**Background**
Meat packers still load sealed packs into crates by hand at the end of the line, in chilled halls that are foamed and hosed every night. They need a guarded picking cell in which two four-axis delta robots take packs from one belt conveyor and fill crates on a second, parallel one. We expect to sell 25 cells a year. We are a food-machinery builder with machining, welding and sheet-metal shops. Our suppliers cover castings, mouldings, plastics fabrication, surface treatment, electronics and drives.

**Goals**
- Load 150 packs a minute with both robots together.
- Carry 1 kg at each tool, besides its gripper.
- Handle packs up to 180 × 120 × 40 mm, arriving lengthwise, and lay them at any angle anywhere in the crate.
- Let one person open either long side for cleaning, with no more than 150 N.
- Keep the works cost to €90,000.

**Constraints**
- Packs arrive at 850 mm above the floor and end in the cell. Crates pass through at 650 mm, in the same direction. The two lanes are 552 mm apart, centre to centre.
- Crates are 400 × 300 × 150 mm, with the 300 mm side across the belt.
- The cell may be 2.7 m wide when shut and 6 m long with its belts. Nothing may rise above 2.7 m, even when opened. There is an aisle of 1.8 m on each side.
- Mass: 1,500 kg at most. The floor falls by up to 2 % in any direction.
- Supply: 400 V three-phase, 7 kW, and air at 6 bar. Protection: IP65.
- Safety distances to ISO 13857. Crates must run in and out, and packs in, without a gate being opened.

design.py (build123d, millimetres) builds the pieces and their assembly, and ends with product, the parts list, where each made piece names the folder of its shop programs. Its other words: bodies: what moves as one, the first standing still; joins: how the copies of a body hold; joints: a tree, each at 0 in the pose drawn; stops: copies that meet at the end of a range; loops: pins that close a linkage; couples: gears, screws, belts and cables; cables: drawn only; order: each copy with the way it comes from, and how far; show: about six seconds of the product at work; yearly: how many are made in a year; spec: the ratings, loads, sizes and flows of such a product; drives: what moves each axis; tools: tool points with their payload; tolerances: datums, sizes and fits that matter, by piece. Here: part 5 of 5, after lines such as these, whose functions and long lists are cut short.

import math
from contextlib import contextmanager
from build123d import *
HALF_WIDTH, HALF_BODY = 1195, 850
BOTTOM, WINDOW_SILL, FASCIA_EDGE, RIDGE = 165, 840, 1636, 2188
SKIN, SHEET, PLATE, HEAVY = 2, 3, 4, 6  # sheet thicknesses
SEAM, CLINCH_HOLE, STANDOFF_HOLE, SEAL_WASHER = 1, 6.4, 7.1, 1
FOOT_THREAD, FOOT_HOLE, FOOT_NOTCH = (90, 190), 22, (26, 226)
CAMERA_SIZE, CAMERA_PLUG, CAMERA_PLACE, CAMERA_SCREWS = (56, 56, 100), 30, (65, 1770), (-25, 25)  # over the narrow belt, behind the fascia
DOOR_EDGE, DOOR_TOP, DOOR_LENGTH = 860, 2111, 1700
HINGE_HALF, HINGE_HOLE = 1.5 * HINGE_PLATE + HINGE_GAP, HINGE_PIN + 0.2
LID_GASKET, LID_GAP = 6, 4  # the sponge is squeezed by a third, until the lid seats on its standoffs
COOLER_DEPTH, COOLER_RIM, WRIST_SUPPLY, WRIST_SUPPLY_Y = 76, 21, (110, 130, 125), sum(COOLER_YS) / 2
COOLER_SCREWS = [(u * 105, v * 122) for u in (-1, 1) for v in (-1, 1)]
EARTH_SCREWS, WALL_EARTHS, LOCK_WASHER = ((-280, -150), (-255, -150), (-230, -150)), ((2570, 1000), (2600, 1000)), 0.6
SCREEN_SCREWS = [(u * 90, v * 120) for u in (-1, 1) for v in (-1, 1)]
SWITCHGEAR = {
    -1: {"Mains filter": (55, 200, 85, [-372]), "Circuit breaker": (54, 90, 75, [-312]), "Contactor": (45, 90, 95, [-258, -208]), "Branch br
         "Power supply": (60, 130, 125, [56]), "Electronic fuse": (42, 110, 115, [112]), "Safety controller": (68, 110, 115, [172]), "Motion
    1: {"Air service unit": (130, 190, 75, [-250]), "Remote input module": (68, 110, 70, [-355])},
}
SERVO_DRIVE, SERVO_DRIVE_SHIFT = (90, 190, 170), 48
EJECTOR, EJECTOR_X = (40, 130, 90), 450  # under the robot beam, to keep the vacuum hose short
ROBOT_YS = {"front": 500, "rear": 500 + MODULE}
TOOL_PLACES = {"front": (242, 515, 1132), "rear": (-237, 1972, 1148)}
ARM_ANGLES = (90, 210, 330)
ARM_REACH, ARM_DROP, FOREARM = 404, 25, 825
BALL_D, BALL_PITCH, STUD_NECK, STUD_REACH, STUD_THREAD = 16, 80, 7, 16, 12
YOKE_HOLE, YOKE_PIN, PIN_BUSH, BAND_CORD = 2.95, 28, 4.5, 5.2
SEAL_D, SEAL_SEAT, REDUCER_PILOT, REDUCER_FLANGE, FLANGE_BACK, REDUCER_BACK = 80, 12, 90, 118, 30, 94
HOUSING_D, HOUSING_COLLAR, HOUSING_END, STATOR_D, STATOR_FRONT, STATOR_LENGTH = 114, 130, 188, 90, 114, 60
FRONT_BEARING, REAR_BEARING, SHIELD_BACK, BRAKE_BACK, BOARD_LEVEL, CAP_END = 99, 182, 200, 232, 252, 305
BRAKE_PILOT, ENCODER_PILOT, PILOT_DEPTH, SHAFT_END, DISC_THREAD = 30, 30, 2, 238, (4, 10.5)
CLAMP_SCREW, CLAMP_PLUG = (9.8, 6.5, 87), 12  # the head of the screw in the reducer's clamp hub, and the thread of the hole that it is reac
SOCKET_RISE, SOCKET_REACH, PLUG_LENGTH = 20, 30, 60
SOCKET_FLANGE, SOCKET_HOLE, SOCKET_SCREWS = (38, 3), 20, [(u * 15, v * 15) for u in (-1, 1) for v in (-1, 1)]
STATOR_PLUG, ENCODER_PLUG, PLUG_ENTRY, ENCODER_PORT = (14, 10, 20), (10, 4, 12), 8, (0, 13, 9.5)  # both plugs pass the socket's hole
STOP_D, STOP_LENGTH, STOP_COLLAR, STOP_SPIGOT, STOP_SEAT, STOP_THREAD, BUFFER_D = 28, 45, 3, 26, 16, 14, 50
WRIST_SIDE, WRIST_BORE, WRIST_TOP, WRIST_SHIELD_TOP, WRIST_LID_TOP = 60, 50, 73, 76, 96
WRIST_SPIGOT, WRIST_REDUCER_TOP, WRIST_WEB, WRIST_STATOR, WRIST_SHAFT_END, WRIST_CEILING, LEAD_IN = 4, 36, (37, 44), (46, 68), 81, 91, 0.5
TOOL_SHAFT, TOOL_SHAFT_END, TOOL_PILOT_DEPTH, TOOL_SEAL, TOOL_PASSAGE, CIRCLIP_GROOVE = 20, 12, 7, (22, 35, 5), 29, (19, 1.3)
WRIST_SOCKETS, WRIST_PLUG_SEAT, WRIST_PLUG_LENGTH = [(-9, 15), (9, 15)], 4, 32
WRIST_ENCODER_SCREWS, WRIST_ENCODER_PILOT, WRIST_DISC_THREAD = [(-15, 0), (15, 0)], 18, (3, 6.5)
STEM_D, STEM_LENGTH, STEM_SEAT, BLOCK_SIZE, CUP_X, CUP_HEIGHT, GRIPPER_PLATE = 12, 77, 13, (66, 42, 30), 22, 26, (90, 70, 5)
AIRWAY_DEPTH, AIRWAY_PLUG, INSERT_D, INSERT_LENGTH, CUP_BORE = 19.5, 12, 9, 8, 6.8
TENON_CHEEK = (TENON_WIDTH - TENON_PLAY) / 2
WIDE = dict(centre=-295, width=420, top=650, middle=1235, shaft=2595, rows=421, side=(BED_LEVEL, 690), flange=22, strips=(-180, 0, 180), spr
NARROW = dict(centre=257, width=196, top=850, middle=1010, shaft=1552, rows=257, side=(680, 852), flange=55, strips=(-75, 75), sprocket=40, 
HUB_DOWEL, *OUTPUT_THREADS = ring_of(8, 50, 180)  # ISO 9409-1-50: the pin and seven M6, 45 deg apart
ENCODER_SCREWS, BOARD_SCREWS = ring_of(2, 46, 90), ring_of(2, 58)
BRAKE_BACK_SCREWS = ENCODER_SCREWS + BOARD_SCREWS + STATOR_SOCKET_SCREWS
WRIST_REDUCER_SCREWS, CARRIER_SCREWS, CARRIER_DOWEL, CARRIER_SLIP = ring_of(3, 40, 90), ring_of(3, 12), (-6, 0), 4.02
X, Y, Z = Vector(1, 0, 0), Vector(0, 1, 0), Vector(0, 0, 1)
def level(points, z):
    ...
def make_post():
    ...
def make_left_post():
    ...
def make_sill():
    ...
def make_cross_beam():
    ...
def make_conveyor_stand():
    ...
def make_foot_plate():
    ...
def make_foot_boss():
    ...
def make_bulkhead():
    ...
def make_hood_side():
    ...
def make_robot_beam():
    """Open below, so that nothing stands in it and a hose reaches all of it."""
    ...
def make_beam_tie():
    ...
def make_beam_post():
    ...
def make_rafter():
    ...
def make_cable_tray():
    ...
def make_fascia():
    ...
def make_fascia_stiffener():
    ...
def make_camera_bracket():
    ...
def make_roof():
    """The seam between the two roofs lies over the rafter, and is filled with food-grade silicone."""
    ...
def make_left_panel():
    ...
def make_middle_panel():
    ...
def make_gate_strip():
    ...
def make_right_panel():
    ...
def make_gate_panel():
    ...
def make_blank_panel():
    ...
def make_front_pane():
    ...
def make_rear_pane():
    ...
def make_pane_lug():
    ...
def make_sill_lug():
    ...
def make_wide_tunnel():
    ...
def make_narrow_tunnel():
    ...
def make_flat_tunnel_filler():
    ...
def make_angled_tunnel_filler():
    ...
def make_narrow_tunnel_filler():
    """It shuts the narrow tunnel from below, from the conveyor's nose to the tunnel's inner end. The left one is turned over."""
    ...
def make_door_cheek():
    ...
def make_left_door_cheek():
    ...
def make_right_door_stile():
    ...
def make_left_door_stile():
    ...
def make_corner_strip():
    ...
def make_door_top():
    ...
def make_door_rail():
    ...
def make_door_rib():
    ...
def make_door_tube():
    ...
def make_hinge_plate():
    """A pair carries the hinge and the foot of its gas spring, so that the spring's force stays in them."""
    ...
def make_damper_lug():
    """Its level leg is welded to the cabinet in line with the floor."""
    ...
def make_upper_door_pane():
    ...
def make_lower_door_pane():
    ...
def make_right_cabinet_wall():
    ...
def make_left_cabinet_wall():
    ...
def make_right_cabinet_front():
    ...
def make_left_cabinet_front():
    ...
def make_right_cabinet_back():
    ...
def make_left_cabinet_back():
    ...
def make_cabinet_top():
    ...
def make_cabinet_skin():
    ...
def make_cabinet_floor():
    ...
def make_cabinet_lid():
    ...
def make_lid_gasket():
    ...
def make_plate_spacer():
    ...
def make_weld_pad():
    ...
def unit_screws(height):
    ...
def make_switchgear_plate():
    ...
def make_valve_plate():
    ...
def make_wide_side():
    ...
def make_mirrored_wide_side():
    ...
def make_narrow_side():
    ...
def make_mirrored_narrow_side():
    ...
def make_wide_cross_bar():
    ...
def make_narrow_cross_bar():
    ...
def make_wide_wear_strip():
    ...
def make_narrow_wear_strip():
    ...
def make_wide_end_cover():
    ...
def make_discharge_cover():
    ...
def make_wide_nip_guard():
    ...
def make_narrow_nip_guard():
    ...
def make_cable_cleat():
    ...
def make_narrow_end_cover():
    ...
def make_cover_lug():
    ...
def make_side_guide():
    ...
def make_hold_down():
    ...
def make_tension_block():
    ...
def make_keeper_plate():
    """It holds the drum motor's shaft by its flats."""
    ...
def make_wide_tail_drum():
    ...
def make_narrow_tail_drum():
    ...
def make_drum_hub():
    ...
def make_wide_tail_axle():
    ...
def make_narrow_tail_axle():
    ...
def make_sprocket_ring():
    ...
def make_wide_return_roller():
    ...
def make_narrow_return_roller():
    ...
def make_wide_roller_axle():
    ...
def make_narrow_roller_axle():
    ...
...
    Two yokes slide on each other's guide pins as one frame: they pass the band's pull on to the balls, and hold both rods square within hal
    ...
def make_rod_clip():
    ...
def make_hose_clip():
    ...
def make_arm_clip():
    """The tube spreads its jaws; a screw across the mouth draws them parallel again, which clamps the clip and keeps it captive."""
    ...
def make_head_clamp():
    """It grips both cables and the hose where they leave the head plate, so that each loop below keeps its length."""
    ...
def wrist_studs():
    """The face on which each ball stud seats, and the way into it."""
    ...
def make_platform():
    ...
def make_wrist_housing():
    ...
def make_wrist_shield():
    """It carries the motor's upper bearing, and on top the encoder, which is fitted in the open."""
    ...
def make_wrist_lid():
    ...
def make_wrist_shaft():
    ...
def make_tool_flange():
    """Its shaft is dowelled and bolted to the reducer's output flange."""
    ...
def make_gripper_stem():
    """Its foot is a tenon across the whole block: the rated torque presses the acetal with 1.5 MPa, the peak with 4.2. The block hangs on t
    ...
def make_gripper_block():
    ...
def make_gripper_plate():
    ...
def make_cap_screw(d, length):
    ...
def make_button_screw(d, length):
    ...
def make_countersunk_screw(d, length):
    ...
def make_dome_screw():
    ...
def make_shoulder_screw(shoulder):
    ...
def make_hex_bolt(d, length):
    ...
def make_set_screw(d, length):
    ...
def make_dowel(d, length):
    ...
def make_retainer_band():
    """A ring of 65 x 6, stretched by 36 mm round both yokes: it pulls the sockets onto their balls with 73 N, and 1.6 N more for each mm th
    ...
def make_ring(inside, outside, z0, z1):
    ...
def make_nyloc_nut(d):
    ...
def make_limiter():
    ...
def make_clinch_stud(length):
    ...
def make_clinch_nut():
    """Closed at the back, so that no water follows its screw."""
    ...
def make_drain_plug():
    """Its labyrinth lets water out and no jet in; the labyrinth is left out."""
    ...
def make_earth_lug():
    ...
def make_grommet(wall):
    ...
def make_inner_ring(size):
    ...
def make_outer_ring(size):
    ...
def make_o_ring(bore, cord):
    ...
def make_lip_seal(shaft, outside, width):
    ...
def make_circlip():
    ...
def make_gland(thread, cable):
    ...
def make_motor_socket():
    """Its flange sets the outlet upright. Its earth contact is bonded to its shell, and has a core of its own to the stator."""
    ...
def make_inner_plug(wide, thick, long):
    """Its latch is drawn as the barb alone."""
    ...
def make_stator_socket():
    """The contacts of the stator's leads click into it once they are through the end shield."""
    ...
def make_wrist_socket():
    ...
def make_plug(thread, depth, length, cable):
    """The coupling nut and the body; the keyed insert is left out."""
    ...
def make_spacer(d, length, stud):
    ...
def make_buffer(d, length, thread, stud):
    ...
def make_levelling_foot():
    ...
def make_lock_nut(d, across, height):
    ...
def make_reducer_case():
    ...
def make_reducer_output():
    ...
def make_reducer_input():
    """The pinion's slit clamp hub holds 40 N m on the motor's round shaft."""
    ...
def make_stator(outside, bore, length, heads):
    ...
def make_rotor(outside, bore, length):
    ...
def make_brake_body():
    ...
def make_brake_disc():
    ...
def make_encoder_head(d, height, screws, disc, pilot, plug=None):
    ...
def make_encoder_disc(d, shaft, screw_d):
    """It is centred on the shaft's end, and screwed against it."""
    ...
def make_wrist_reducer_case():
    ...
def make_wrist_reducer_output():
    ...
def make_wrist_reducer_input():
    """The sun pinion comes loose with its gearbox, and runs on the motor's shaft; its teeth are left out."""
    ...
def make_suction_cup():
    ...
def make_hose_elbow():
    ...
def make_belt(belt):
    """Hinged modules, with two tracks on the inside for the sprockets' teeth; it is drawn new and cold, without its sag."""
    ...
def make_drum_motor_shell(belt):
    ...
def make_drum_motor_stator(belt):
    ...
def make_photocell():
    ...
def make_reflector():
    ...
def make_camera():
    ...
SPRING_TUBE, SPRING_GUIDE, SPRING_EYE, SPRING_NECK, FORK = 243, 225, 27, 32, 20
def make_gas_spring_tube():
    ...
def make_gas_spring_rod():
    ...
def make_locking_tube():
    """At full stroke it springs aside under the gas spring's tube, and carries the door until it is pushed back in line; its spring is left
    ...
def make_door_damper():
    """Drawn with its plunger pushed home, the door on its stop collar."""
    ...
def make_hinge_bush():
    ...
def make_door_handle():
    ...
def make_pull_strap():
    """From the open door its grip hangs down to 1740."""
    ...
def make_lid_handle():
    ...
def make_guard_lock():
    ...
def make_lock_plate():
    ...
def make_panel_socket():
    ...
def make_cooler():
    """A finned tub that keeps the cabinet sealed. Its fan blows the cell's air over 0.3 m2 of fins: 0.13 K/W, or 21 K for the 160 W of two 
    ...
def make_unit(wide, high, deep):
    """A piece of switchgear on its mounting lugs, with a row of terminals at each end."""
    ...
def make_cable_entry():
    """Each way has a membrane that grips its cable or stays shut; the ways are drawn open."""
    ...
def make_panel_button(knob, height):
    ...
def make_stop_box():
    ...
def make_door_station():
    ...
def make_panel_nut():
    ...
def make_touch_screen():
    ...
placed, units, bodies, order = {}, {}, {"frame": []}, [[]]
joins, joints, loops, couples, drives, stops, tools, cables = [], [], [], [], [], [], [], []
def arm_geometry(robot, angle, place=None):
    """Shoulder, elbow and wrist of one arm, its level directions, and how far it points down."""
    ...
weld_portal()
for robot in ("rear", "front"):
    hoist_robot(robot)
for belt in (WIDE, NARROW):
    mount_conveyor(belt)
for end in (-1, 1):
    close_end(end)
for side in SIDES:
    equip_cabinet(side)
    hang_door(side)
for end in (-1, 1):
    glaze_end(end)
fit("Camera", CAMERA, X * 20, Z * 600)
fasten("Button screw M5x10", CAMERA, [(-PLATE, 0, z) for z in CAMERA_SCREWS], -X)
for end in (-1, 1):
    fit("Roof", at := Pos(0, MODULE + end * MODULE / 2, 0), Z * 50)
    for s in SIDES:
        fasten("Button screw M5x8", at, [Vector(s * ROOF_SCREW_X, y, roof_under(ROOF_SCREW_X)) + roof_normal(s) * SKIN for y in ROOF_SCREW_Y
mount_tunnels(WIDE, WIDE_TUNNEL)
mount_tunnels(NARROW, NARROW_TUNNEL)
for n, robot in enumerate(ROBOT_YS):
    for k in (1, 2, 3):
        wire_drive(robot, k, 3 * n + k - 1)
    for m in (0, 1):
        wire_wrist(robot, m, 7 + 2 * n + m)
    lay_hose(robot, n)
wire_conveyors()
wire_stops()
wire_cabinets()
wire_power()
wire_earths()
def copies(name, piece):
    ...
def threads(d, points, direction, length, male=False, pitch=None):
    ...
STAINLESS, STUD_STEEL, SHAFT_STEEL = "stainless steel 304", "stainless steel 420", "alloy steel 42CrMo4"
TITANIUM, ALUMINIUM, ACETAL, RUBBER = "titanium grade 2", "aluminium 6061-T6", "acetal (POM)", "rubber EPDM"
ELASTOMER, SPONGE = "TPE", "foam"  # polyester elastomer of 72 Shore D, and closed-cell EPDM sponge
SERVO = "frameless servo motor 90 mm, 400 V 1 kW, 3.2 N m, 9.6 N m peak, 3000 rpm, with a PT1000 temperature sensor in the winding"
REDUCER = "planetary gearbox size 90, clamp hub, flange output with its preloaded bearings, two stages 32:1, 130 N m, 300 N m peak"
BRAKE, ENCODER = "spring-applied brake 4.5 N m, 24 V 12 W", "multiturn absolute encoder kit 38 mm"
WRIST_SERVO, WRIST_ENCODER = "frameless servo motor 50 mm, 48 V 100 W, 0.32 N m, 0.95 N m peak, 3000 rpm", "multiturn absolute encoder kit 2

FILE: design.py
WRIST_REDUCER = "planetary gearbox 48 mm, flange output, two stages 16:1, 6 N m, 14 N m peak"
WIDE_DRUM_MOTOR, NARROW_DRUM_MOTOR = (f"drum motor 80 mm, 400 V {watts} W, geared, with encoder, IP69K" for watts in (250, 180))
GAS_SPRING, GUARD_LOCK = "gas spring 14/40, stroke 150, 2500 N rising 18%, damped, with eye and fork, one of each pair with a locking tube, stainless", "magnetic guard lock, coded, 24 V 12 W, IP69K"


def made(material=STAINLESS, finish="stainless steel", **more):
    return {"material": material, "finish": finish, **more}


def standard(size):
    return {"bought": size, "material": STAINLESS, "finish": "stainless steel"}


def unit(name, grams, finish, **more):
    return {"bought": name, "grams": grams, "finish": finish, **more}


def with_folders(pieces):
    return {name: entry if "bought" in entry else {"folder": name.lower().replace(" ", "_").replace("-", "_"), **entry} for name, entry in pieces.items()}


def reaching(**places):
    """Shoulder angles that take each robot's platform to a place."""
    return {f"{robot} shoulder {k}": round(arm_geometry(robot, a, place)[5] - arm_geometry(robot, a)[5], 1) for robot, place in places.items() for k, a in enumerate(ARM_ANGLES, 1)}


def picking(front, rear, turned, belts, seconds):
    """Both robots at (x, height), their grippers turned, and the belts moved on."""
    places = {robot: (x, TOOL_PLACES[robot][1], z) for robot, (x, z) in zip(ROBOT_YS, (front, rear))}
    return {"move": {**reaching(**places), "front axis 4": turned, "rear axis 4": -turned, "wide belt": -belts, "narrow belt": -2 * belts}, "seconds": seconds}


OVER_PACKS, ON_PACK, OVER_CRATE, IN_CRATE = (NARROW["centre"], 1180), (NARROW["centre"], 1040), (WIDE["centre"], 1180), (WIDE["centre"], 900)

if __name__ == "__main__":
    assembly = Compound(children=[
        *copies("Sill", make_sill()),  # Sill
        *copies("Cross beam", make_cross_beam()),  # Cross beam
        *copies("Conveyor stand", make_conveyor_stand()),  # Conveyor stand
        *copies("Post", make_post()),  # Post
        *copies("Left post", make_left_post()),  # Left post
        *copies("Right cabinet wall", make_right_cabinet_wall()),  # Right cabinet wall
        *copies("Left cabinet wall", make_left_cabinet_wall()),  # Left cabinet wall
        *copies("Hood side", make_hood_side()),  # Hood side
        *copies("Foot plate", make_foot_plate()),  # Foot plate
        *copies("Foot boss", make_foot_boss()),  # Foot boss
        *copies("Robot beam", make_robot_beam()),  # Robot beam
        *copies("Beam post", make_beam_post()),  # Beam post
        *copies("Rafter", make_rafter()),  # Rafter
        *copies("Bulkhead", make_bulkhead()),  # Bulkhead
        *copies("Fascia", make_fascia()),  # Fascia
        *copies("Fascia stiffener", make_fascia_stiffener()),  # Fascia stiffener
        *copies("Camera bracket", make_camera_bracket()),  # Camera bracket
        *copies("Pane lug", make_pane_lug()),  # Pane lug
        *copies("Sill lug", make_sill_lug()),  # Sill lug
        *copies("Cable tray", make_cable_tray()),  # Cable tray
        *copies("Beam tie", make_beam_tie()),  # Beam tie
        *copies("Hinge plate", make_hinge_plate()),  # Hinge plate
        *copies("Damper lug", make_damper_lug()),  # Damper lug
        *copies("Right cabinet front", make_right_cabinet_front()),  # Right cabinet front
        *copies("Right cabinet back", make_right_cabinet_back()),  # Right cabinet back
        *copies("Left cabinet front", make_left_cabinet_front()),  # Left cabinet front
        *copies("Left cabinet back", make_left_cabinet_back()),  # Left cabinet back
        *copies("Cabinet floor", make_cabinet_floor()),  # Cabinet floor
        *copies("Cabinet top", make_cabinet_top()),  # Cabinet top
        *copies("Cabinet skin", make_cabinet_skin()),  # Cabinet skin
        *copies("Cabinet lid", make_cabinet_lid()),  # Cabinet lid
        *copies("Plate spacer", make_plate_spacer()),  # Plate spacer
        *copies("Weld pad", make_weld_pad()),  # Weld pad
        *copies("Switchgear plate", make_switchgear_plate()),  # Switchgear plate
        *copies("Valve plate", make_valve_plate()),  # Valve plate
        *copies("Roof", make_roof()),  # Roof
        *copies("Left panel", make_left_panel()),  # Left panel
        *copies("Middle panel", make_middle_panel()),  # Middle panel
        *copies("Gate strip", make_gate_strip()),  # Gate strip
        *copies("Right panel", make_right_panel()),  # Right panel
        *copies("Gate panel", make_gate_panel()),  # Gate panel
        *copies("Blank panel", make_blank_panel()),  # Blank panel
        *copies("Door cheek", make_door_cheek()),  # Door cheek
        *copies("Left door cheek", make_left_door_cheek()),  # Left door cheek
        *copies("Right door stile", make_right_door_stile()),  # Right door stile
        *copies("Left door stile", make_left_door_stile()),  # Left door stile
        *copies("Door rail", make_door_rail()),  # Door rail
        *copies("Door top", make_door_top()),  # Door top
        *copies("Door tube", make_door_tube()),  # Door tube
        *copies("Door rib", make_door_rib()),  # Door rib
        *copies("Front pane", make_front_pane()),  # Front pane
        *copies("Rear pane", make_rear_pane()),  # Rear pane
        *copies("Upper door pane", make_upper_door_pane()),  # Upper door pane
        *copies("Lower door pane", make_lower_door_pane()),  # Lower door pane
        *copies("Wide tunnel", make_wide_tunnel()),  # Wide tunnel
        *copies("Narrow tunnel", make_narrow_tunnel()),  # Narrow tunnel
        *copies("Rear tunnel", make_wide_tunnel()),  # Rear tunnel
        *copies("Flat tunnel filler", make_flat_tunnel_filler()),  # Flat tunnel filler
        *copies("Angled tunnel filler", make_angled_tunnel_filler()),  # Angled tunnel filler
        *copies("Narrow tunnel filler", make_narrow_tunnel_filler()),  # Narrow tunnel filler
        *copies("Corner strip", make_corner_strip()),  # Corner strip
        *copies("Lid gasket", make_lid_gasket()),  # Lid gasket
        *copies("Wide side", make_wide_side()),  # Wide side
        *copies("Mirrored wide side", make_mirrored_wide_side()),  # Mirrored wide side
        *copies("Narrow side", make_narrow_side()),  # Narrow side
        *copies("Mirrored narrow side", make_mirrored_narrow_side()),  # Mirrored narrow side
        *copies("Wide cross bar", make_wide_cross_bar()),  # Wide cross bar
        *copies("Narrow cross bar", make_narrow_cross_bar()),  # Narrow cross bar
        *copies("Cover lug", make_cover_lug()),  # Cover lug
        *copies("Side guide", make_side_guide()),  # Side guide
        *copies("Tunnel stay", make_tunnel_stay()),  # Tunnel stay
        *copies("Wide tail drum", make_wide_tail_drum()),  # Wide tail drum
        *copies("Narrow tail drum", make_narrow_tail_drum()),  # Narrow tail drum
        *copies("Drum hub", make_drum_hub()),  # Drum hub
        *copies("Wide tail axle", make_wide_tail_axle()),  # Wide tail axle
        *copies("Narrow tail axle", make_narrow_tail_axle()),  # Narrow tail axle
        *copies("Tension block", make_tension_block()),  # Tension block
        *copies("Keeper plate", make_keeper_plate()),  # Keeper plate
        *copies("Wide roller axle", make_wide_roller_axle()),  # Wide roller axle
        *copies("Narrow roller axle", make_narrow_roller_axle()),  # Narrow roller axle
        *copies("Wide end cover", make_wide_end_cover()),  # Wide end cover
        *copies("Discharge cover", make_discharge_cover()),  # Discharge cover
        *copies("Narrow end cover", make_narrow_end_cover()),  # Narrow end cover
        *copies("Wide nip guard", make_wide_nip_guard()),  # Wide nip guard
        *copies("Narrow nip guard", make_narrow_nip_guard()),  # Narrow nip guard
        *copies("Cable cleat", make_cable_cleat()),  # Cable cleat
        *copies("Sensor bracket", make_sensor_bracket()),  # Sensor bracket
        *copies("Short tunnel bracket", make_short_tunnel_bracket()),  # Short tunnel bracket
        *copies("Long tunnel bracket", make_long_tunnel_bracket()),  # Long tunnel bracket
        *copies("Hold-down", make_hold_down()),  # Hold-down
        *copies("Wide wear strip", make_wide_wear_strip()),  # Wide wear strip
        *copies("Narrow wear strip", make_narrow_wear_strip()),  # Narrow wear strip
        *copies("Wide return roller", make_wide_return_roller()),  # Wide return roller
        *copies("Narrow return roller", make_narrow_return_roller()),  # Narrow return roller
        *copies("Hub cap", make_hub_cap()),  # Hub cap
        *copies("Gripper block", make_gripper_block()),  # Gripper block
        *copies("Rod clip", make_rod_clip()),  # Rod clip
        *copies("Hose clip", make_hose_clip()),  # Hose clip
        *copies("Arm clip", make_arm_clip()),  # Arm clip
        *copies("Head clamp", make_head_clamp()),  # Head clamp
        *copies("Sprocket ring", make_sprocket_ring()),  # Sprocket ring
        *copies("Head plate", make_head_plate()),  # Head plate
        *copies("Drive bracket", make_drive_bracket()),  # Drive bracket
        *copies("Stop post", make_stop_post()),  # Stop post
        *copies("Drive housing", make_drive_housing()),  # Drive housing
        *copies("Drive cap", make_drive_cap()),  # Drive cap
        *copies("Gripper stem", make_gripper_stem()),  # Gripper stem
        *copies("End shield", make_end_shield()),  # End shield
        *copies("Rotor shaft", make_rotor_shaft()),  # Rotor shaft
        *copies("Wrist shaft", make_wrist_shaft()),  # Wrist shaft
        *copies("Tool flange", make_tool_flange()),  # Tool flange
        *copies("Brake board", make_brake_board()),  # Brake board
        *copies("Arm hub", make_arm_hub()),  # Arm hub
        *copies("Arm sleeve", make_arm_sleeve()),  # Arm sleeve
        *copies("Arm tube", make_arm_tube()),  # Arm tube
        *copies("Forearm tube", make_forearm_tube()),  # Forearm tube
        *copies("Socket", make_socket()),  # Socket
        *copies("Elbow plate", make_elbow_plate()),  # Elbow plate
        *copies("Ball stud", make_ball_stud()),  # Ball stud
        *copies("Socket liner", make_liner()),  # Socket liner
        *copies("Retainer yoke", make_retainer_yoke()),  # Retainer yoke
        *copies("Platform", make_platform()),  # Platform
        *copies("Wrist housing", make_wrist_housing()),  # Wrist housing
        *copies("Wrist shield", make_wrist_shield()),  # Wrist shield
        *copies("Wrist lid", make_wrist_lid()),  # Wrist lid
        *copies("Gripper plate", make_gripper_plate()),  # Gripper plate
        *copies("Cap screw M3x8", make_cap_screw(3, 8)),  # Cap screw M3x8
        *copies("Cap screw M3x30", make_cap_screw(3, 30)),  # Cap screw M3x30
        *copies("Cap screw M4x12", make_cap_screw(4, 12)),  # Cap screw M4x12
        *copies("Cap screw M4x20", make_cap_screw(4, 20)),  # Cap screw M4x20
        *copies("Cap screw M4x25", make_cap_screw(4, 25)),  # Cap screw M4x25
        *copies("Cap screw M4x30", make_cap_screw(4, 30)),  # Cap screw M4x30
        *copies("Cap screw M4x40", make_cap_screw(4, 40)),  # Cap screw M4x40
        *copies("Cap screw M4x60", make_cap_screw(4, 60)),  # Cap screw M4x60
        *copies("Cap screw M5x12", make_cap_screw(5, 12)),  # Cap screw M5x12
        *copies("Cap screw M5x25", make_cap_screw(5, 25)),  # Cap screw M5x25
        *copies("Cap screw M5x35", make_cap_screw(5, 35)),  # Cap screw M5x35
        *copies("Cap screw M5x40", make_cap_screw(5, 40)),  # Cap screw M5x40
        *copies("Cap screw M6x12", make_cap_screw(6, 12)),  # Cap screw M6x12
        *copies("Cap screw M6x40", make_cap_screw(6, 40)),  # Cap screw M6x40
        *copies("Cap screw M8x16", make_cap_screw(8, 16)),  # Cap screw M8x16
        *copies("Cap screw M8x25", make_cap_screw(8, 25)),  # Cap screw M8x25
        *copies("Cap screw M12x130", make_cap_screw(12, 130)),  # Cap screw M12x130
        *copies("Button screw M5x8", make_button_screw(5, 8)),  # Button screw M5x8
        *copies("Button screw M5x10", make_button_screw(5, 10)),  # Button screw M5x10
        *copies("Button screw M5x16", make_button_screw(5, 16)),  # Button screw M5x16
        *copies("Countersunk screw M4x20", make_countersunk_screw(4, 20)),  # Countersunk screw M4x20
        *copies("Earth screw", make_cap_screw(5, 8)),  # Earth screw
        *copies("Cap screw M5x16", make_cap_screw(5, 16)),  # Cap screw M5x16
        *copies("Cap screw M6x20", make_cap_screw(6, 20)),  # Cap screw M6x20
        *copies("Nyloc nut M4", make_nyloc_nut(4)),  # Nyloc nut M4
        *copies("Nyloc nut M6", make_nyloc_nut(6)),  # Nyloc nut M6
        *copies("Nyloc nut M8", make_nyloc_nut(8)),  # Nyloc nut M8
        *copies("Washer M12", make_ring(13, 24, 0, 2.5)),  # Washer M12
        *copies("Clinch stud", make_clinch_stud(38)),  # Clinch stud
        *copies("Short clinch stud", make_clinch_stud(20)),  # Short clinch stud
        *copies("Clinch standoff", make_ring(5, STANDOFF_HOLE, 0, SKIN + LID_GAP)),  # Clinch standoff
        *copies("Insert M8", make_ring(8, INSERT_D, -INSERT_LENGTH, 0)),  # Insert M8
        *copies("Hex bolt M8x20", make_hex_bolt(8, 20)),  # Hex bolt M8x20
        *copies("Hex bolt M8x90", make_hex_bolt(8, 90)),  # Hex bolt M8x90
        *copies("Set screw M4x10", make_set_screw(4, 10)),  # Set screw M4x10
        *copies("Set screw M5x10", make_set_screw(5, 10)),  # Set screw M5x10
        *copies("Set screw M12x10", make_set_screw(12, 10)),  # Set screw M12x10
        *copies("Dowel 3x28", make_dowel(3, YOKE_PIN)),  # Dowel 3x28
        *copies("Dowel 4x10", make_dowel(4, 10)),  # Dowel 4x10
        *copies("Dowel 5x12", make_dowel(5, 12)),  # Dowel 5x12
        *copies("Dowel 6x14", make_dowel(6, 14)),  # Dowel 6x14
        *copies("Dowel 6x20", make_dowel(6, 20)),  # Dowel 6x20
        *copies("Bearing 6003 inner ring", make_inner_ring("6003")),  # Bearing 6003 inner ring
        *copies("Bearing 6003 outer ring", make_outer_ring("6003")),  # Bearing 6003 outer ring
        *copies("Bearing 6004 inner ring", make_inner_ring("6004")),  # Bearing 6004 inner ring
        *copies("Bearing 6004 outer ring", make_outer_ring("6004")),  # Bearing 6004 outer ring
        *copies("Bearing 6804 inner ring", make_inner_ring("6804")),  # Bearing 6804 inner ring
        *copies("Bearing 6804 outer ring", make_outer_ring("6804")),  # Bearing 6804 outer ring
        *copies("Bearing 686 inner ring", make_inner_ring("686")),  # Bearing 686 inner ring
        *copies("Bearing 686 outer ring", make_outer_ring("686")),  # Bearing 686 outer ring
        *copies("O-ring 90x2", make_o_ring(90, 2)),  # O-ring 90x2
        *copies("O-ring 118x2", make_o_ring(118, 2)),  # O-ring 118x2
        *copies("O-ring 62x2", make_o_ring(62, 2)),  # O-ring 62x2
        *copies("O-ring 20x2", make_o_ring(SOCKET_HOLE, 2)),  # O-ring 20x2
        *copies("O-ring 50x1.5", make_o_ring(50, 1.5)),  # O-ring 50x1.5
        *copies("Dome screw M6x14", make_dome_screw()),  # Dome screw M6x14
        *copies("Hinge screw", make_shoulder_screw(2 * HINGE_HALF)),  # Hinge screw
        *copies("Fork screw", make_shoulder_screw(FORK)),  # Fork screw
        *copies("Bonded seal M5", make_ring(5.7, 9, 0, SEAL_WASHER)),  # Bonded seal M5
        *copies("Retainer band", make_retainer_band()),  # Retainer band
        *copies("Pin bush", make_ring(3.06, PIN_BUSH + 0.08, -6, 6)),  # Pin bush
        *copies("Compression limiter", make_limiter()),  # Compression limiter
        *copies("Levelling foot", make_levelling_foot()),  # Levelling foot
        *copies("Foot lock nut", make_lock_nut(20, 30, 10)),  # Foot lock nut
        *copies("Damper lock nut", make_lock_nut(20, 30, 10)),  # Damper lock nut
        *copies("Tension lock nut", make_lock_nut(8, 13, 6.8)),  # Tension lock nut
        *copies("Thin nut M5", make_lock_nut(5, 8, 2.5)),  # Thin nut M5
        *copies("Thin nut M6", make_lock_nut(6, 10, 3)),  # Thin nut M6
        *copies("Clinch nut", make_clinch_nut()),  # Clinch nut
        *copies("Earth lug", make_earth_lug()),  # Earth lug
        *copies("Lock washer M5", make_ring(5.3, 10, 0, LOCK_WASHER)),  # Lock washer M5
        *copies("Port grommet", make_grommet(PLATE)),  # Port grommet
        *copies("Beam grommet", make_grommet(HEAVY)),  # Beam grommet
        *copies("Circlip 20", make_circlip()),  # Circlip 20
        *copies("Shoulder lip seal", make_lip_seal(63, SEAL_D, 10)),  # Shoulder lip seal
        *copies("Wrist lip seal", make_lip_seal(*TOOL_SEAL)),  # Wrist lip seal
        *copies("Wrist plug", make_plug(12, 8, WRIST_PLUG_LENGTH, 6)),  # Wrist plug
        *copies("Wrist socket", make_wrist_socket()),  # Wrist socket
        *copies("Motor plug", make_plug(23, 10, PLUG_LENGTH, 12)),  # Motor plug
        *copies("Motor socket", make_motor_socket()),  # Motor socket
        *copies("Stator socket", make_stator_socket()),  # Stator socket
        *copies("Stator plug", make_inner_plug(*STATOR_PLUG)),  # Stator plug
        *copies("Encoder plug", make_inner_plug(*ENCODER_PLUG)),  # Encoder plug
        *copies("Gland M10", make_gland(10, 6.5)),  # Gland M10
        *copies("Drain plug", make_drain_plug()),  # Drain plug
        *copies("Board spacer", make_spacer(3, BOARD_LEVEL - BRAKE_BACK, 6)),  # Board spacer
        *copies("Arm buffer", make_ring(STOP_D - 0.4, BUFFER_D, 0, STOP_LENGTH - STOP_COLLAR)),  # Arm buffer
        *copies("Door buffer", make_buffer(16, DOOR_EDGE - HALF_BODY, 5, PLATE)),  # Door buffer
        *copies("Door damper", make_door_damper()),  # Door damper
        *copies("Reducer case", make_reducer_case()),  # Reducer case
        *copies("Reducer output", make_reducer_output()),  # Reducer output
        *copies("Reducer input", make_reducer_input()),  # Reducer input
        *copies("Shoulder stator", make_stator(STATOR_D, 52, STATOR_LENGTH, 6)),  # Shoulder stator
        *copies("Shoulder rotor", make_rotor(51, 25, STATOR_LENGTH - 12)),  # Shoulder rotor
        *copies("Brake body", make_brake_body()),  # Brake body
        *copies("Brake disc", make_brake_disc()),  # Brake disc
        *copies("Shoulder encoder head", make_encoder_head(38, 14, ENCODER_SCREWS, 22, ENCODER_PILOT, ENCODER_PLUG)),  # Shoulder encoder head
        *copies("Shoulder encoder disc", make_encoder_disc(22, 10, 4)),  # Shoulder encoder disc
        *copies("Wrist reducer case", make_wrist_reducer_case()),  # Wrist reducer case
        *copies("Wrist reducer output", make_wrist_reducer_output()),  # Wrist reducer output
        *copies("Wrist reducer input", make_wrist_reducer_input()),  # Wrist reducer input
        *copies("Wrist stator", make_stator(WRIST_BORE - 0.04, 29, WRIST_STATOR[1] - WRIST_STATOR[0], 2)),  # Wrist stator
        *copies("Wrist rotor", make_rotor(28, 10, WRIST_STATOR[1] - WRIST_STATOR[0] - 4)),  # Wrist rotor
        *copies("Wrist encoder head", make_encoder_head(22, 6, WRIST_ENCODER_SCREWS, 12, WRIST_ENCODER_PILOT)),  # Wrist encoder head
        *copies("Wrist encoder disc", make_encoder_disc(12, 6, 3)),  # Wrist encoder disc
        *copies("Suction cup", make_suction_cup()),  # Suction cup
        *copies("Hose elbow", make_hose_elbow()),  # Hose elbow
        *copies("Wide drum motor shell", make_drum_motor_shell(WIDE)),  # Wide drum motor shell
        *copies("Wide drum motor stator", make_drum_motor_stator(WIDE)),  # Wide drum motor stator
        *copies("Wide belt", make_belt(WIDE)),  # Wide belt
        *copies("Narrow drum motor shell", make_drum_motor_shell(NARROW)),  # Narrow drum motor shell
        *copies("Narrow drum motor stator", make_drum_motor_stator(NARROW)),  # Narrow drum motor stator
        *copies("Narrow belt", make_belt(NARROW)),  # Narrow belt
        *copies("Photocell", make_photocell()),  # Photocell
        *copies("Reflector", make_reflector()),  # Reflector
        *copies("Camera", make_camera()),  # Camera
        *copies("Gas spring tube", make_gas_spring_tube()),  # Gas spring tube
        *copies("Gas spring rod", make_gas_spring_rod()),  # Gas spring rod
        *copies("Locking tube", make_locking_tube()),  # Locking tube
        *copies("Hinge bush", make_hinge_bush()),  # Hinge bush
        *copies("Door handle", make_door_handle()),  # Door handle
        *copies("Pull strap", make_pull_strap()),  # Pull strap
        *copies("Lid handle", make_lid_handle()),  # Lid handle
        *copies("Guard lock", make_guard_lock()),  # Guard lock
        *copies("Lock plate", make_lock_plate()),  # Lock plate
        *copies("Panel socket", make_panel_socket()),  # Panel socket
        *copies("Drive cooler", make_cooler()),  # Drive cooler
        *copies("Servo drive", make_unit(*SERVO_DRIVE)),  # Servo drive
        *copies("Wrist drive", make_unit(*SERVO_DRIVE)),  # Wrist drive
        *copies("Vacuum ejector", make_unit(*EJECTOR)),  # Vacuum ejector
        *copies("Wrist supply", make_unit(*WRIST_SUPPLY)),  # Wrist supply
        *copies("Mains filter", make_unit(*SWITCHGEAR[-1]["Mains filter"][:3])),  # Mains filter
        *copies("Circuit breaker", make_unit(*SWITCHGEAR[-1]["Circuit breaker"][:3])),  # Circuit breaker
        *copies("Branch breaker", make_unit(*SWITCHGEAR[-1]["Branch breaker"][:3])),  # Branch breaker
        *copies("Contactor", make_unit(*SWITCHGEAR[-1]["Contactor"][:3])),  # Contactor
        *copies("Power supply", make_unit(*SWITCHGEAR[-1]["Power supply"][:3])),  # Power supply
        *copies("Electronic fuse", make_unit(*SWITCHGEAR[-1]["Electronic fuse"][:3])),  # Electronic fuse
        *copies("Belt inverter", make_unit(*SWITCHGEAR[-1]["Belt inverter"][:3])),  # Belt inverter
        *copies("Safety controller", make_unit(*SWITCHGEAR[-1]["Safety controller"][:3])),  # Safety controller
        *copies("Motion controller", make_unit(*SWITCHGEAR[-1]["Motion controller"][:3])),  # Motion controller
        *copies("Remote input module", make_unit(*SWITCHGEAR[1]["Remote input module"][:3])),  # Remote input module
        *copies("Air service unit", make_unit(*SWITCHGEAR[1]["Air service unit"][:3])),  # Air service unit
        *copies("Cable entry", make_cable_entry()),  # Cable entry
        *copies("Emergency stop", make_panel_button(40, 34)),  # Emergency stop
        *copies("Emergency stop box", make_stop_box()),  # Emergency stop box
        *copies("Door station", make_door_station()),  # Door station
        *copies("Main switch", make_panel_button(50, 34)),  # Main switch
        *copies("Panel nut", make_panel_nut()),  # Panel nut
        *copies("Touch screen", make_touch_screen()),  # Touch screen
    ])

product = {
    "name": "Twin delta robot picking cell",
    "yearly": 25,
    "pieces": with_folders({
        "Sill": made(),
        "Cross beam": made(),
        "Conveyor stand": made(),
        "Post": made(),
        "Left post": made(),
        "Right cabinet wall": made(),
        "Left cabinet wall": made(),
        "Hood side": made(),
        "Foot plate": made(),
        "Foot boss": made(),
        "Robot beam": made(),
        "Beam post": made(),
        "Rafter": made(),
        "Bulkhead": made(),
        "Fascia": made(),
        "Fascia stiffener": made(),
        "Camera bracket": made(),
        "Pane lug": made(),
        "Sill lug": made(),
        "Cable tray": made(),
        "Beam tie": made(),
        "Hinge plate": made(),
        "Damper lug": made(),
        "Right cabinet front": made(),
        "Right cabinet back": made(),
        "Left cabinet front": made(),
        "Left cabinet back": made(),
        "Cabinet floor": made(),
        "Cabinet top": made(),
        "Cabinet skin": made(),
        "Cabinet lid": made(),
        "Plate spacer": made(),
        "Weld pad": made(),
        "Switchgear plate": made(),
        "Valve plate": made(),
        "Roof": made(),
        "Left panel": made(),
        "Middle panel": made(),
        "Gate strip": made(),
        "Right panel": made(),
        "Gate panel": made(),
        "Blank panel": made(),

        "Door cheek": made(),
        "Left door cheek": made(),
        "Right door stile": made(),
        "Left door stile": made(),
        "Door rail": made(),
        "Door top": made(),
        "Door tube": made(),
        "Door rib": made(),
        "Front pane": made("PC", "clear"),
        "Rear pane": made("PC", "clear"),
        "Upper door pane": made("PC", "clear"),
        "Lower door pane": made("PC", "clear"),
        "Wide tunnel": made("PET", "clear"),
        "Narrow tunnel": made("PET", "clear"),
        "Rear tunnel": made("PET", "#c8cacc plastic", folder="wide_tunnel"),
        "Flat tunnel filler": made("PET", "clear"),
        "Angled tunnel filler": made("PET", "clear"),
        "Narrow tunnel filler": made("PET", "clear"),
        "Corner strip": made(RUBBER, "black rubber"),
        "Lid gasket": made(SPONGE, "black rubber"),
        "Wide side": made(),
        "Mirrored wide side": made(),
        "Narrow side": made(),
        "Mirrored narrow side": made(),
        "Wide cross bar": made(),
        "Narrow cross bar": made(),
        "Cover lug": made(),
        "Side guide": made(),
        "Tunnel stay": made(),
        "Wide tail drum": made(),
        "Narrow tail drum": made(),
        "Drum hub": made(),
        "Wide tail axle": made(),
        "Narrow tail axle": made(),
        "Tension block": made(),
        "Keeper plate": made(),
        "Wide roller axle": made(),
        "Narrow roller axle": made(),
        "Wide end cover": made(),
        "Discharge cover": made(),
        "Narrow end cover": made(),
        "Wide nip guard": made(),
        "Narrow nip guard": made(),
        "Cable cleat": made(),
        "Sensor bracket": made(),
        "Short tunnel bracket": made(),
        "Long tunnel bracket": made(),
        "Hold-down": made(),
        "Wide wear strip": made("HDPE", "white plastic"),
        "Narrow wear strip": made("HDPE", "white plastic"),
        "Wide return roller": made(ACETAL, "white plastic"),
        "Narrow return roller": made(ACETAL, "white plastic"),
        "Hub cap": made(ACETAL, "white plastic"),
        "Gripper block": made(ACETAL, "white plastic"),
        "Rod clip": made(ELASTOMER, "white plastic"),
        "Hose clip": made(ELASTOMER, "white plastic"),
        "Arm clip": made(ELASTOMER, "white plastic"),
        "Head clamp": made(ELASTOMER, "white plastic"),
        "Sprocket ring": made(ACETAL, "#2a62a8 plastic"),
        "Head plate": made(),
        "Drive bracket": made(),
        "Stop post": made(),
        "Drive housing": made(ALUMINIUM, "grey anodised aluminium"),
        "Drive cap": made(ALUMINIUM, "grey anodised aluminium"),
        "Gripper stem": made(),
        "End shield": made(ALUMINIUM, "grey anodised aluminium"),
        "Rotor shaft": made(SHAFT_STEEL, "steel"),
        "Wrist shaft": made(SHAFT_STEEL, "steel"),
        "Tool flange": made(),
        "Brake board": made("FR4", "green plastic"),
        "Arm hub": made(TITANIUM, "titanium"),
        "Arm sleeve": made(TITANIUM, "titanium"),
        "Arm tube": made(TITANIUM, "titanium"),
        "Forearm tube": made(TITANIUM, "titanium"),
        "Socket": made(TITANIUM, "titanium"),
        "Elbow plate": made(TITANIUM, "titanium", threads=[t for s in (-1, 1) for t in threads(8, [(s * (BALL_PITCH / 2 - STUD_REACH), -ARM_DROP, 0)], -X * s, STUD_THREAD + 2)]),
        "Ball stud": made(STUD_STEEL, "chrome", threads=threads(8, [(0, 0, STUD_REACH + 2.5)], Z, STUD_THREAD - 2.5, True)),
        "Socket liner": made(ACETAL, "white plastic"),
        "Retainer yoke": made(ACETAL, "#d8261c plastic"),
        "Platform": made(ALUMINIUM, "grey anodised aluminium", threads=[t for face, inward in wrist_studs() for t in threads(8, [face], inward, STUD_THREAD + 2)]),
        "Wrist housing": made(ALUMINIUM, "grey anodised aluminium"),
        "Wrist shield": made(ALUMINIUM, "grey anodised aluminium"),
        "Wrist lid": made(ALUMINIUM, "grey anodised aluminium"),
        "Gripper plate": made("PC", "clear"),
        "Cap screw M3x8": standard("ISO4762 M3x8"),
        "Cap screw M3x30": standard("ISO4762 M3x30"),
        "Cap screw M4x12": standard("ISO4762 M4x12"),
        "Cap screw M4x20": standard("ISO4762 M4x20"),
        "Cap screw M4x25": standard("ISO4762 M4x25"),
        "Cap screw M4x30": standard("ISO4762 M4x30"),
        "Cap screw M4x40": standard("ISO4762 M4x40"),
        "Cap screw M4x60": standard("ISO4762 M4x60"),
        "Cap screw M5x12": standard("ISO4762 M5x12"),
        "Cap screw M5x25": standard("ISO4762 M5x25"),
        "Cap screw M5x35": standard("ISO4762 M5x35"),
        "Cap screw M5x40": standard("ISO4762 M5x40"),
        "Cap screw M6x12": standard("ISO4762 M6x12"),
        "Cap screw M6x40": standard("ISO4762 M6x40"),
        "Cap screw M8x16": standard("ISO4762 M8x16"),
        "Cap screw M8x25": standard("ISO4762 M8x25"),
        "Cap screw M12x130": standard("ISO4762 M12x130"),
        "Button screw M5x8": standard("ISO7380 M5x8"),
        "Button screw M5x10": standard("ISO7380 M5x10"),
        "Button screw M5x16": standard("ISO7380 M5x16"),
        "Countersunk screw M4x20": standard("ISO10642 M4x20"),
        "Earth screw": standard("ISO4762 M5x8"),
        "Cap screw M5x16": {"bought": "ISO4762 M5x16", "material": SHAFT_STEEL, "finish": "blackened steel"},
        "Cap screw M6x20": {"bought": "ISO4762 M6x20", "material": SHAFT_STEEL, "finish": "blackened steel"},
        "Nyloc nut M4": standard("ISO10511 M4"),
        "Nyloc nut M6": standard("ISO7040 M6"),
        "Nyloc nut M8": standard("ISO7040 M8"),
        "Washer M12": standard("ISO7089 M12"),
        "Clinch stud": {"bought": "STUD M6x38", "material": STUD_STEEL, "finish": "stainless steel"},
        "Short clinch stud": {"bought": "STUD M6x20", "material": STUD_STEEL, "finish": "stainless steel"},
        "Clinch standoff": {"bought": "STANDOFF M5x6", "material": STUD_STEEL, "finish": "stainless steel"},
        "Insert M8": standard("INSERT M8x8"),
        "Hex bolt M8x20": standard("ISO4017 M8x20"),
        "Hex bolt M8x90": standard("ISO4017 M8x90"),
        "Set screw M4x10": standard("ISO4026 M4x10"),
        "Set screw M5x10": standard("ISO4026 M5x10"),
        "Set screw M12x10": standard("ISO4026 M12x10"),
        "Dowel 3x28": standard("ISO2338 3x28"),
        "Dowel 4x10": standard("ISO2338 4x10"),
        "Dowel 5x12": standard("ISO2338 5x12"),
        "Dowel 6x14": standard("ISO2338 6x14"),
        "Dowel 6x20": standard("ISO2338 6x20"),
        "Bearing 6003 inner ring": {"bought": "BEARING 6003"},
        "Bearing 6003 outer ring": {"bought": "BEARING 6003"},
        "Bearing 6004 inner ring": {"bought": "BEARING 6004", "material": STUD_STEEL},
        "Bearing 6004 outer ring": {"bought": "BEARING 6004", "material": STUD_STEEL},
        "Bearing 6804 inner ring": {"bought": "BEARING 6804"},
        "Bearing 6804 outer ring": {"bought": "BEARING 6804"},
        "Bearing 686 inner ring": {"bought": "BEARING 686"},
        "Bearing 686 outer ring": {"bought": "BEARING 686"},
        "O-ring 90x2": {"bought": "ORING 90x2", "material": RUBBER},
        "O-ring 118x2": {"bought": "ORING 118x2", "material": RUBBER},
        "O-ring 62x2": {"bought": "ORING 62x2", "material": RUBBER},
        "O-ring 20x2": {"bought": "ORING 20x2", "material": RUBBER},
        "O-ring 50x1.5": {"bought": "ORING 50x1.5", "material": RUBBER},
        "Dome screw M6x14": unit("hygienic dome head screw M6x14, stainless", 28, "stainless steel", material=STAINLESS, threads=threads(6, [(0, 0, 0)], -Z, 14, True)),
        "Hinge screw": unit("shoulder screw ISO 7379 10x30 M8, stainless", 34, "stainless steel", material=STAINLESS, threads=threads(8, [(0, 0, 0)], -Z, 13, True)),
        "Fork screw": unit("shoulder screw ISO 7379 10x20 M8, stainless", 28, "stainless steel", material=STAINLESS, threads=threads(8, [(0, 0, 0)], -Z, 13, True)),
        "Bonded seal M5": unit("bonded seal 5.7x9x1, stainless with an EPDM lip", 0.3, "stainless steel", material=STAINLESS),
        "Retainer band": unit("silicone ring 65x6, 70 Shore A, red, food grade", 8, "#d8261c plastic", material="silicone"),
        "Pin bush": unit("plain bush 3x4.5x12, food-grade polymer", 0.2, "white plastic", material=ACETAL),
        "Compression limiter": unit("headed compression limiter M5, 8 x 6, stainless", 1.8, "stainless steel", material=STAINLESS),
        "Levelling foot": unit("hygienic levelling foot 85 M20x160, stainless", 975, "stainless steel", material=STAINLESS, threads=threads(20, [(0, 0, FOOT_THREAD[0])], Z, FOOT_THREAD[1] - FOOT_THREAD[0], True)),
        "Foot lock nut": standard("ISO4035 M20"),
        "Damper lock nut": standard("ISO4035 M20x1.5"),
        "Tension lock nut": standard("ISO4032 M8"),
        "Thin nut M5": standard("ISO4035 M5"),
        "Thin nut M6": standard("ISO4035 M6"),
        "Clinch nut": unit("blind clinch nut M5, hardened stainless", 2.4, "stainless steel", material=STUD_STEEL, threads=threads(5, [(0, 0, -1.4)], Z, 8)),
        "Earth lug": unit("ring terminal M5 for 4 to 10 mm2, tinned copper", 2, "steel", material="copper"),
        "Lock washer M5": unit("serrated lock washer DIN 6798 A 5.3, stainless", 0.25, "stainless steel", material=STAINLESS),
        "Port grommet": unit("rubber grommet for a 70 mm hole", 18, "black rubber", material=RUBBER),
        "Beam grommet": unit("rubber grommet for a 70 mm hole in 6 mm plate", 20, "black rubber", material=RUBBER),
        "Circlip 20": unit("circlip DIN 471 20x1.2", 1.3, "steel", material="spring steel", flexible=True),
        "Shoulder lip seal": unit("PTFE lip seal 63x80x10", 25, "black rubber", material="rubber FKM"),
        "Wrist lip seal": unit("lip seal 22x35x5 FKM", 4, "black rubber", material="rubber FKM"),
        "Wrist plug": unit("moulded plug M12, coded like its socket, 63 V 12 A, IP69K", 12, "black plastic", threads=threads(12, [(0, 0, 0)], Z, 8, False, 1)),
        "Wrist socket": unit("panel socket M12 with leads and keyed board plug, T-coded 63 V 12 A for the motor, A-coded for the encoder, IP69K", 12, "stainless steel",
            threads=threads(12, [(0, 0, 0)], -Z, WRIST_LID_TOP - WRIST_CEILING, True, 1) + threads(12, [(0, 0, WRIST_PLUG_SEAT)], Z, 8, True, 1)),
        "Motor plug": unit("hybrid motor plug M23, keyed, 630 V 20 A with earth, stainless, IP69K", 140, "stainless steel", material=STAINLESS, threads=threads(23, [(0, 0, 0)], Z, 10, False, 1)),
        "Motor socket": unit("hybrid motor socket M23, angled, keyed, 630 V 20 A with earth, square flange, with leads, stainless, IP69K", 160, "stainless steel", material=STAINLESS,
            threads=threads(23, [(0, -SOCKET_REACH, SOCKET_RISE)], -Y, 10, True, 1)),
        "Stator socket": unit("crimp socket with screw lugs, 6 poles, keyed, 600 V 9 A", 5, "white plastic", material="PA6"),
        "Stator plug": unit("crimp plug, 6 poles, keyed, with latch, 600 V 9 A", 4, "white plastic", material="PA6"),
        "Encoder plug": unit("encoder plug, 8 poles, keyed, with latch", 0.5, "white plastic", material="PA6"),
        "Gland M10": unit("cable gland M10x0.75, polyamide", 2, "black plastic", material="PA6", threads=threads(10, [(0, 0, 0)], -Z, 5, True, 0.75)),
        "Drain plug": unit("drain and breather plug M12x1, stainless, IP66", 18, "stainless steel", material=STAINLESS, threads=threads(12, [(0, 0, 0)], -Z, PLATE, True, 1)),
        "Board spacer": unit("hexagon spacer M3x20, male and female", 4, "stainless steel", threads=threads(3, [(0, 0, 0)], -Z, 6, True) + threads(3, [(0, 0, BOARD_LEVEL - BRAKE_BACK)], -Z, 7)),
        "Arm buffer": unit("polyurethane buffer sleeve 28x50x42, 90 Shore A", 68, "grey plastic", material="TPE"),
        "Door buffer": unit("rubber stop buffer 16x10 with M5 stud", 5, "black rubber", material=RUBBER, threads=threads(5, [(0, 0, 0)], -Z, PLATE, True)),
        "Door damper": unit("hydraulic shock absorber M20x1.5, stroke 12, 25 J, with stop collar, stainless", 130, "stainless steel", threads=threads(20, [(0, 0, 0)], -Z, 85, True, 1.5)),
        "Reducer case": unit(REDUCER, 2100, "steel"),
        "Reducer output": unit(REDUCER, 1250, "steel", threads=threads(6, level(OUTPUT_THREADS, 0), Z, 14)),
        "Reducer input": unit(REDUCER, 200, "steel", threads=threads(5, [(CLAMP_SCREW[0], -0.75, CLAMP_SCREW[2])], -Y, 13)),
        "Shoulder stator": unit(SERVO, 1550, "copper"),
        "Shoulder rotor": unit(SERVO, 540, "steel"),
        "Brake body": unit(BRAKE, 700, "steel", threads=threads(3, level(BRAKE_BACK_SCREWS, BRAKE_BACK - SHIELD_BACK), -Z, 8)),
        "Brake disc": unit(BRAKE, 70, "steel"),
        "Shoulder encoder head": unit(ENCODER, 35, "black plastic"),
        "Shoulder encoder disc": unit(ENCODER, 12, "steel"),
        "Wrist reducer case": unit(WRIST_REDUCER, 150, "steel"),
        "Wrist reducer output": unit(WRIST_REDUCER, 55, "steel", threads=threads(4, level(CARRIER_SCREWS, TOOL_SHAFT_END), Z, 8)),
        "Wrist reducer input": unit(WRIST_REDUCER, 10, "steel"),
        "Wrist stator": unit(WRIST_SERVO, 150, "copper"),
        "Wrist rotor": unit(WRIST_SERVO, 65, "steel"),
        "Wrist encoder head": unit(WRIST_ENCODER, 8, "black plastic"),
        "Wrist encoder disc": unit(WRIST_ENCODER, 4, "steel"),
        "Suction cup": unit("bellows suction cup 40 mm, silicone, M8 nipple", 16, "white rubber", material="silicone", threads=threads(8, [(0, 0, GRIPPER_PLATE[2])], Z, 8, True)),
        "Hose elbow": unit("swivel push-in elbow M8 for 10 mm hose", 30, "stainless steel", threads=threads(8, [(0, 0, 0)], -Z, 8, True)),
        "Wide drum motor shell": unit(WIDE_DRUM_MOTOR, 4500, "stainless steel", material=STAINLESS),
        "Wide drum motor stator": unit(WIDE_DRUM_MOTOR, 5500, "stainless steel", material=STAINLESS),
        "Wide belt": unit("modular belt, polypropylene, 25.4 mm pitch, 420 wide", 21000, "white plastic", material="PP"),
        "Narrow drum motor shell": unit(NARROW_DRUM_MOTOR, 2600, "stainless steel", material=STAINLESS),
        "Narrow drum motor stator": unit(NARROW_DRUM_MOTOR, 3600, "stainless steel", material=STAINLESS),
        "Narrow belt": unit("modular belt, polypropylene, 25.4 mm pitch, 196 wide", 6000, "white plastic", material="PP"),
        "Photocell": unit("retro-reflective photocell 24 V 1 W, IP69K", 60, "stainless steel"),
        "Reflector": unit("reflector 84x50", 30, "#b9b4a6 plastic"),
        "Camera": unit("smart camera with ring light, 24 V 10 W, Ethernet, IP69K", 650, "stainless steel", threads=threads(5, [(0, 0, z) for z in CAMERA_SCREWS], X, 8)),
        "Gas spring tube": unit(GAS_SPRING, 650, "stainless steel", material=STAINLESS),
        "Gas spring rod": unit(GAS_SPRING, 330, "stainless steel", material=STAINLESS),
        "Locking tube": unit(GAS_SPRING, 300, "stainless steel", material=STAINLESS),
        "Hinge bush": unit("flanged plain bush 10x12x9, stainless with a PTFE liner", 3, "stainless steel", material=STAINLESS),
        "Door handle": unit("tubular handle 500, fixed from the front, stainless", 480, "stainless steel", material=STAINLESS),
        "Pull strap": unit("pull strap 640 with hand loop and stainless eyelet, polyurethane on fabric", 75, "#2a62a8 plastic", material="TPU"),
        "Lid handle": unit("weld-on bow handle 120, stainless", 140, "stainless steel", material=STAINLESS),
        "Guard lock": unit(GUARD_LOCK, 600, "black plastic"),
        "Lock plate": unit("coded counterplate for the magnetic guard lock, floating 2 mm", 300, "black plastic"),
        "Panel socket": unit("panel socket M20 with cap, IP67", 30, "black plastic", threads=threads(20, [(0, 0, 0)], -Z, 12, True, 1.5)),
        "Drive cooler": unit("through-wall heat sink 230x265 with gasket, grille and IP68 fan 24 V 8 W, black anodised", 3900, "black paint", material=ALUMINIUM, threads=threads(5, level(COOLER_SCREWS, 0), Z, 8)
            + threads(5, [(s * SERVO_DRIVE_SHIFT, y, -COOLER_DEPTH) for s in (-1, 1) for _, y in unit_screws(SERVO_DRIVE[1])], Z, 8)),
        "Servo drive": unit("two-axis servo drive 400 V, 2 x 3 A, 9 A peak, cold plate, safe torque off, braking resistor", 3500, "grey plastic"),
        "Wrist drive": unit("two-axis servo drive 48 V, 2 x 4 A, 12 A peak, cold plate, safe torque off, braking resistor", 1800, "grey plastic"),
        "Vacuum ejector": unit("vacuum ejector 100 l/min, 85% vacuum, with suction and blow-off valves 24 V 2 W, filter and vacuum switch, IP65", 350, "grey plastic"),
        "Wrist supply": unit("power supply 400 V to 48 V 20 A, fused, short-circuit proof", 1500, "grey plastic"),
        "Mains filter": unit("mains filter 3 x 400 V 16 A", 1100, "grey plastic"),
        "Circuit breaker": unit("circuit breaker, 3 poles, 400 V C16 A", 380, "grey plastic"),
        "Branch breaker": unit("circuit breaker, 3 poles, 400 V C6 A", 380, "grey plastic"),
        "Contactor": unit("safety contactor 400 V 18 A, coil 24 V", 500, "grey plastic"),
        "Power supply": unit("power supply 400 V to 24 V 20 A", 1200, "grey plastic"),
        "Electronic fuse": unit("electronic fuse 24 V, 8 channels of 1 to 4 A", 250, "grey plastic"),
        "Belt inverter": unit("frequency inverter 400 V 0.37 kW, safe torque off", 1200, "grey plastic"),
        "Safety controller": unit("safety controller 24 V, PL d", 450, "grey plastic"),
        "Motion controller": unit("motion controller 24 V with EtherCAT and 32 inputs and outputs", 1100, "grey plastic"),
        "Remote input module": unit("remote safety input and valve output module 24 V, EtherCAT", 300, "grey plastic"),
        "Air service unit": unit("air service unit 6 bar with filter, dump valve and pressure switch 24 V", 1400, "grey plastic"),
        "Cable entry": unit("membrane cable entry plate, 14 ways, IP66", 90, "grey plastic"),
        "Emergency stop": unit("emergency stop button 22 mm, two channels, 24 V", 70, "red plastic", threads=threads(22, [(0, 0, 0)], -Z, 14, True, 1.5)),
        "Emergency stop box": unit("emergency stop button in a slim box, latching, two channels, 24 V, with cable, IP69K", 150, "red plastic"),
        "Door station": unit("flush station with emergency stop button and reset button, two channels, 24 V, sealed back with cable, IP69K", 220, "red plastic"),
        "Main switch": unit("main switch 400 V 25 A, 22 mm mounting", 160, "red plastic", threads=threads(22, [(0, 0, 0)], -Z, 14, True, 1.5)),
        "Panel nut": unit("ring nut M22x1.5", 5, "black plastic", threads=threads(22, [(0, 0, 0)], Z, 7, False, 1.5)),
        "Touch screen": unit("touch screen 12 inch 24 V 20 W, IP65", 3200, "stainless steel", threads=threads(5, level(SCREEN_SCREWS, 0), Z, 10)),
    }),
    "bodies": bodies,
    "joins": joins,
    "joints": joints,
    "loops": loops,
    "couples": couples,
    "stops": stops,
    "drives": drives,
    "tools": tools,
    # 400 V, 16 A: mains cable > main switch > filter > C16 breaker > the 24 V supply, and two safety contactors > three two-axis servo drives.
    # 400 V, 6 A: contactors > C6 breaker > two belt inverters and the 48 V supply.
    # The mains earth and a second earth each have a screw of their own; wires bond the gear plate and both doors to the frame, and each motor cable has an earth core.
    # Six shoulder motors (2.6 A, 7.8 A peak), their encoders and brakes: one orange hybrid cable with a plug each, from drives 1 to 3; the brake board in each cap switches the coil.
    # The same cable brings each winding's PT1000 to its drive, which slows the robot at 100 C and stops it at 110 C, with the housing still under 85 C.
    # 48 V, 20 A: the wrist drive, with two black cables and plugs to each axis 4 motor (2.8 A, 8.4 A peak; 16.8 A for both) and its encoder.
    # Two drum motors with encoders: one cable each, from the inverters.
    # Nine stop buttons: on both cabinets' backs, beside and inside both doors, and at the three belt ends outside the cell.
    # They and both guard locks go to the safety controller, those on the right through the remote module: the drives brake the motors to rest, the brakes close,
    # and after 0.2 s it takes the torque off drives and inverters and drops the contactors (stop category 1). Only then do the locks let go.
    # So the stop inside a door is its escape release too. Nothing starts until every stop is pulled out and a reset, outside and in sight of the cell, is pressed.
    # Air, 6 bar: service unit > a blue hose to the ejector under each robot beam > a pale vacuum hose to its gripper.
    "cables": cables,
    "order": order[0],
    "show": [
        picking(ON_PACK, IN_CRATE, 0, 40, 0.7), picking(OVER_PACKS, OVER_CRATE, 0, 80, 0.6), picking(OVER_CRATE, OVER_PACKS, 180, 160, 1), picking(IN_CRATE, ON_PACK, 180, 200, 0.7),
        picking(OVER_CRATE, OVER_PACKS, 180, 240, 0.6), picking(OVER_PACKS, OVER_CRATE, -90, 320, 1), picking(ON_PACK, IN_CRATE, -90, 360, 0.7), picking(OVER_PACKS, OVER_CRATE, 0, 400, 0.7),
    ],
    "tolerances": {"Gripper stem": {"general": "ISO 2768-mK", "features": [{"at": [s * TENON_CHEEK, 0, STEM_SEAT / 2 - STEM_LENGTH], "place": 0.02} for s in (-1, 1)]}},
    "spec": {"size": [2 * HALF_WIDTH, None, RIDGE], "grams": 1200000, "volts": 400, "watts": 7000, "ip": 65, "use": "food, washdown"},
}
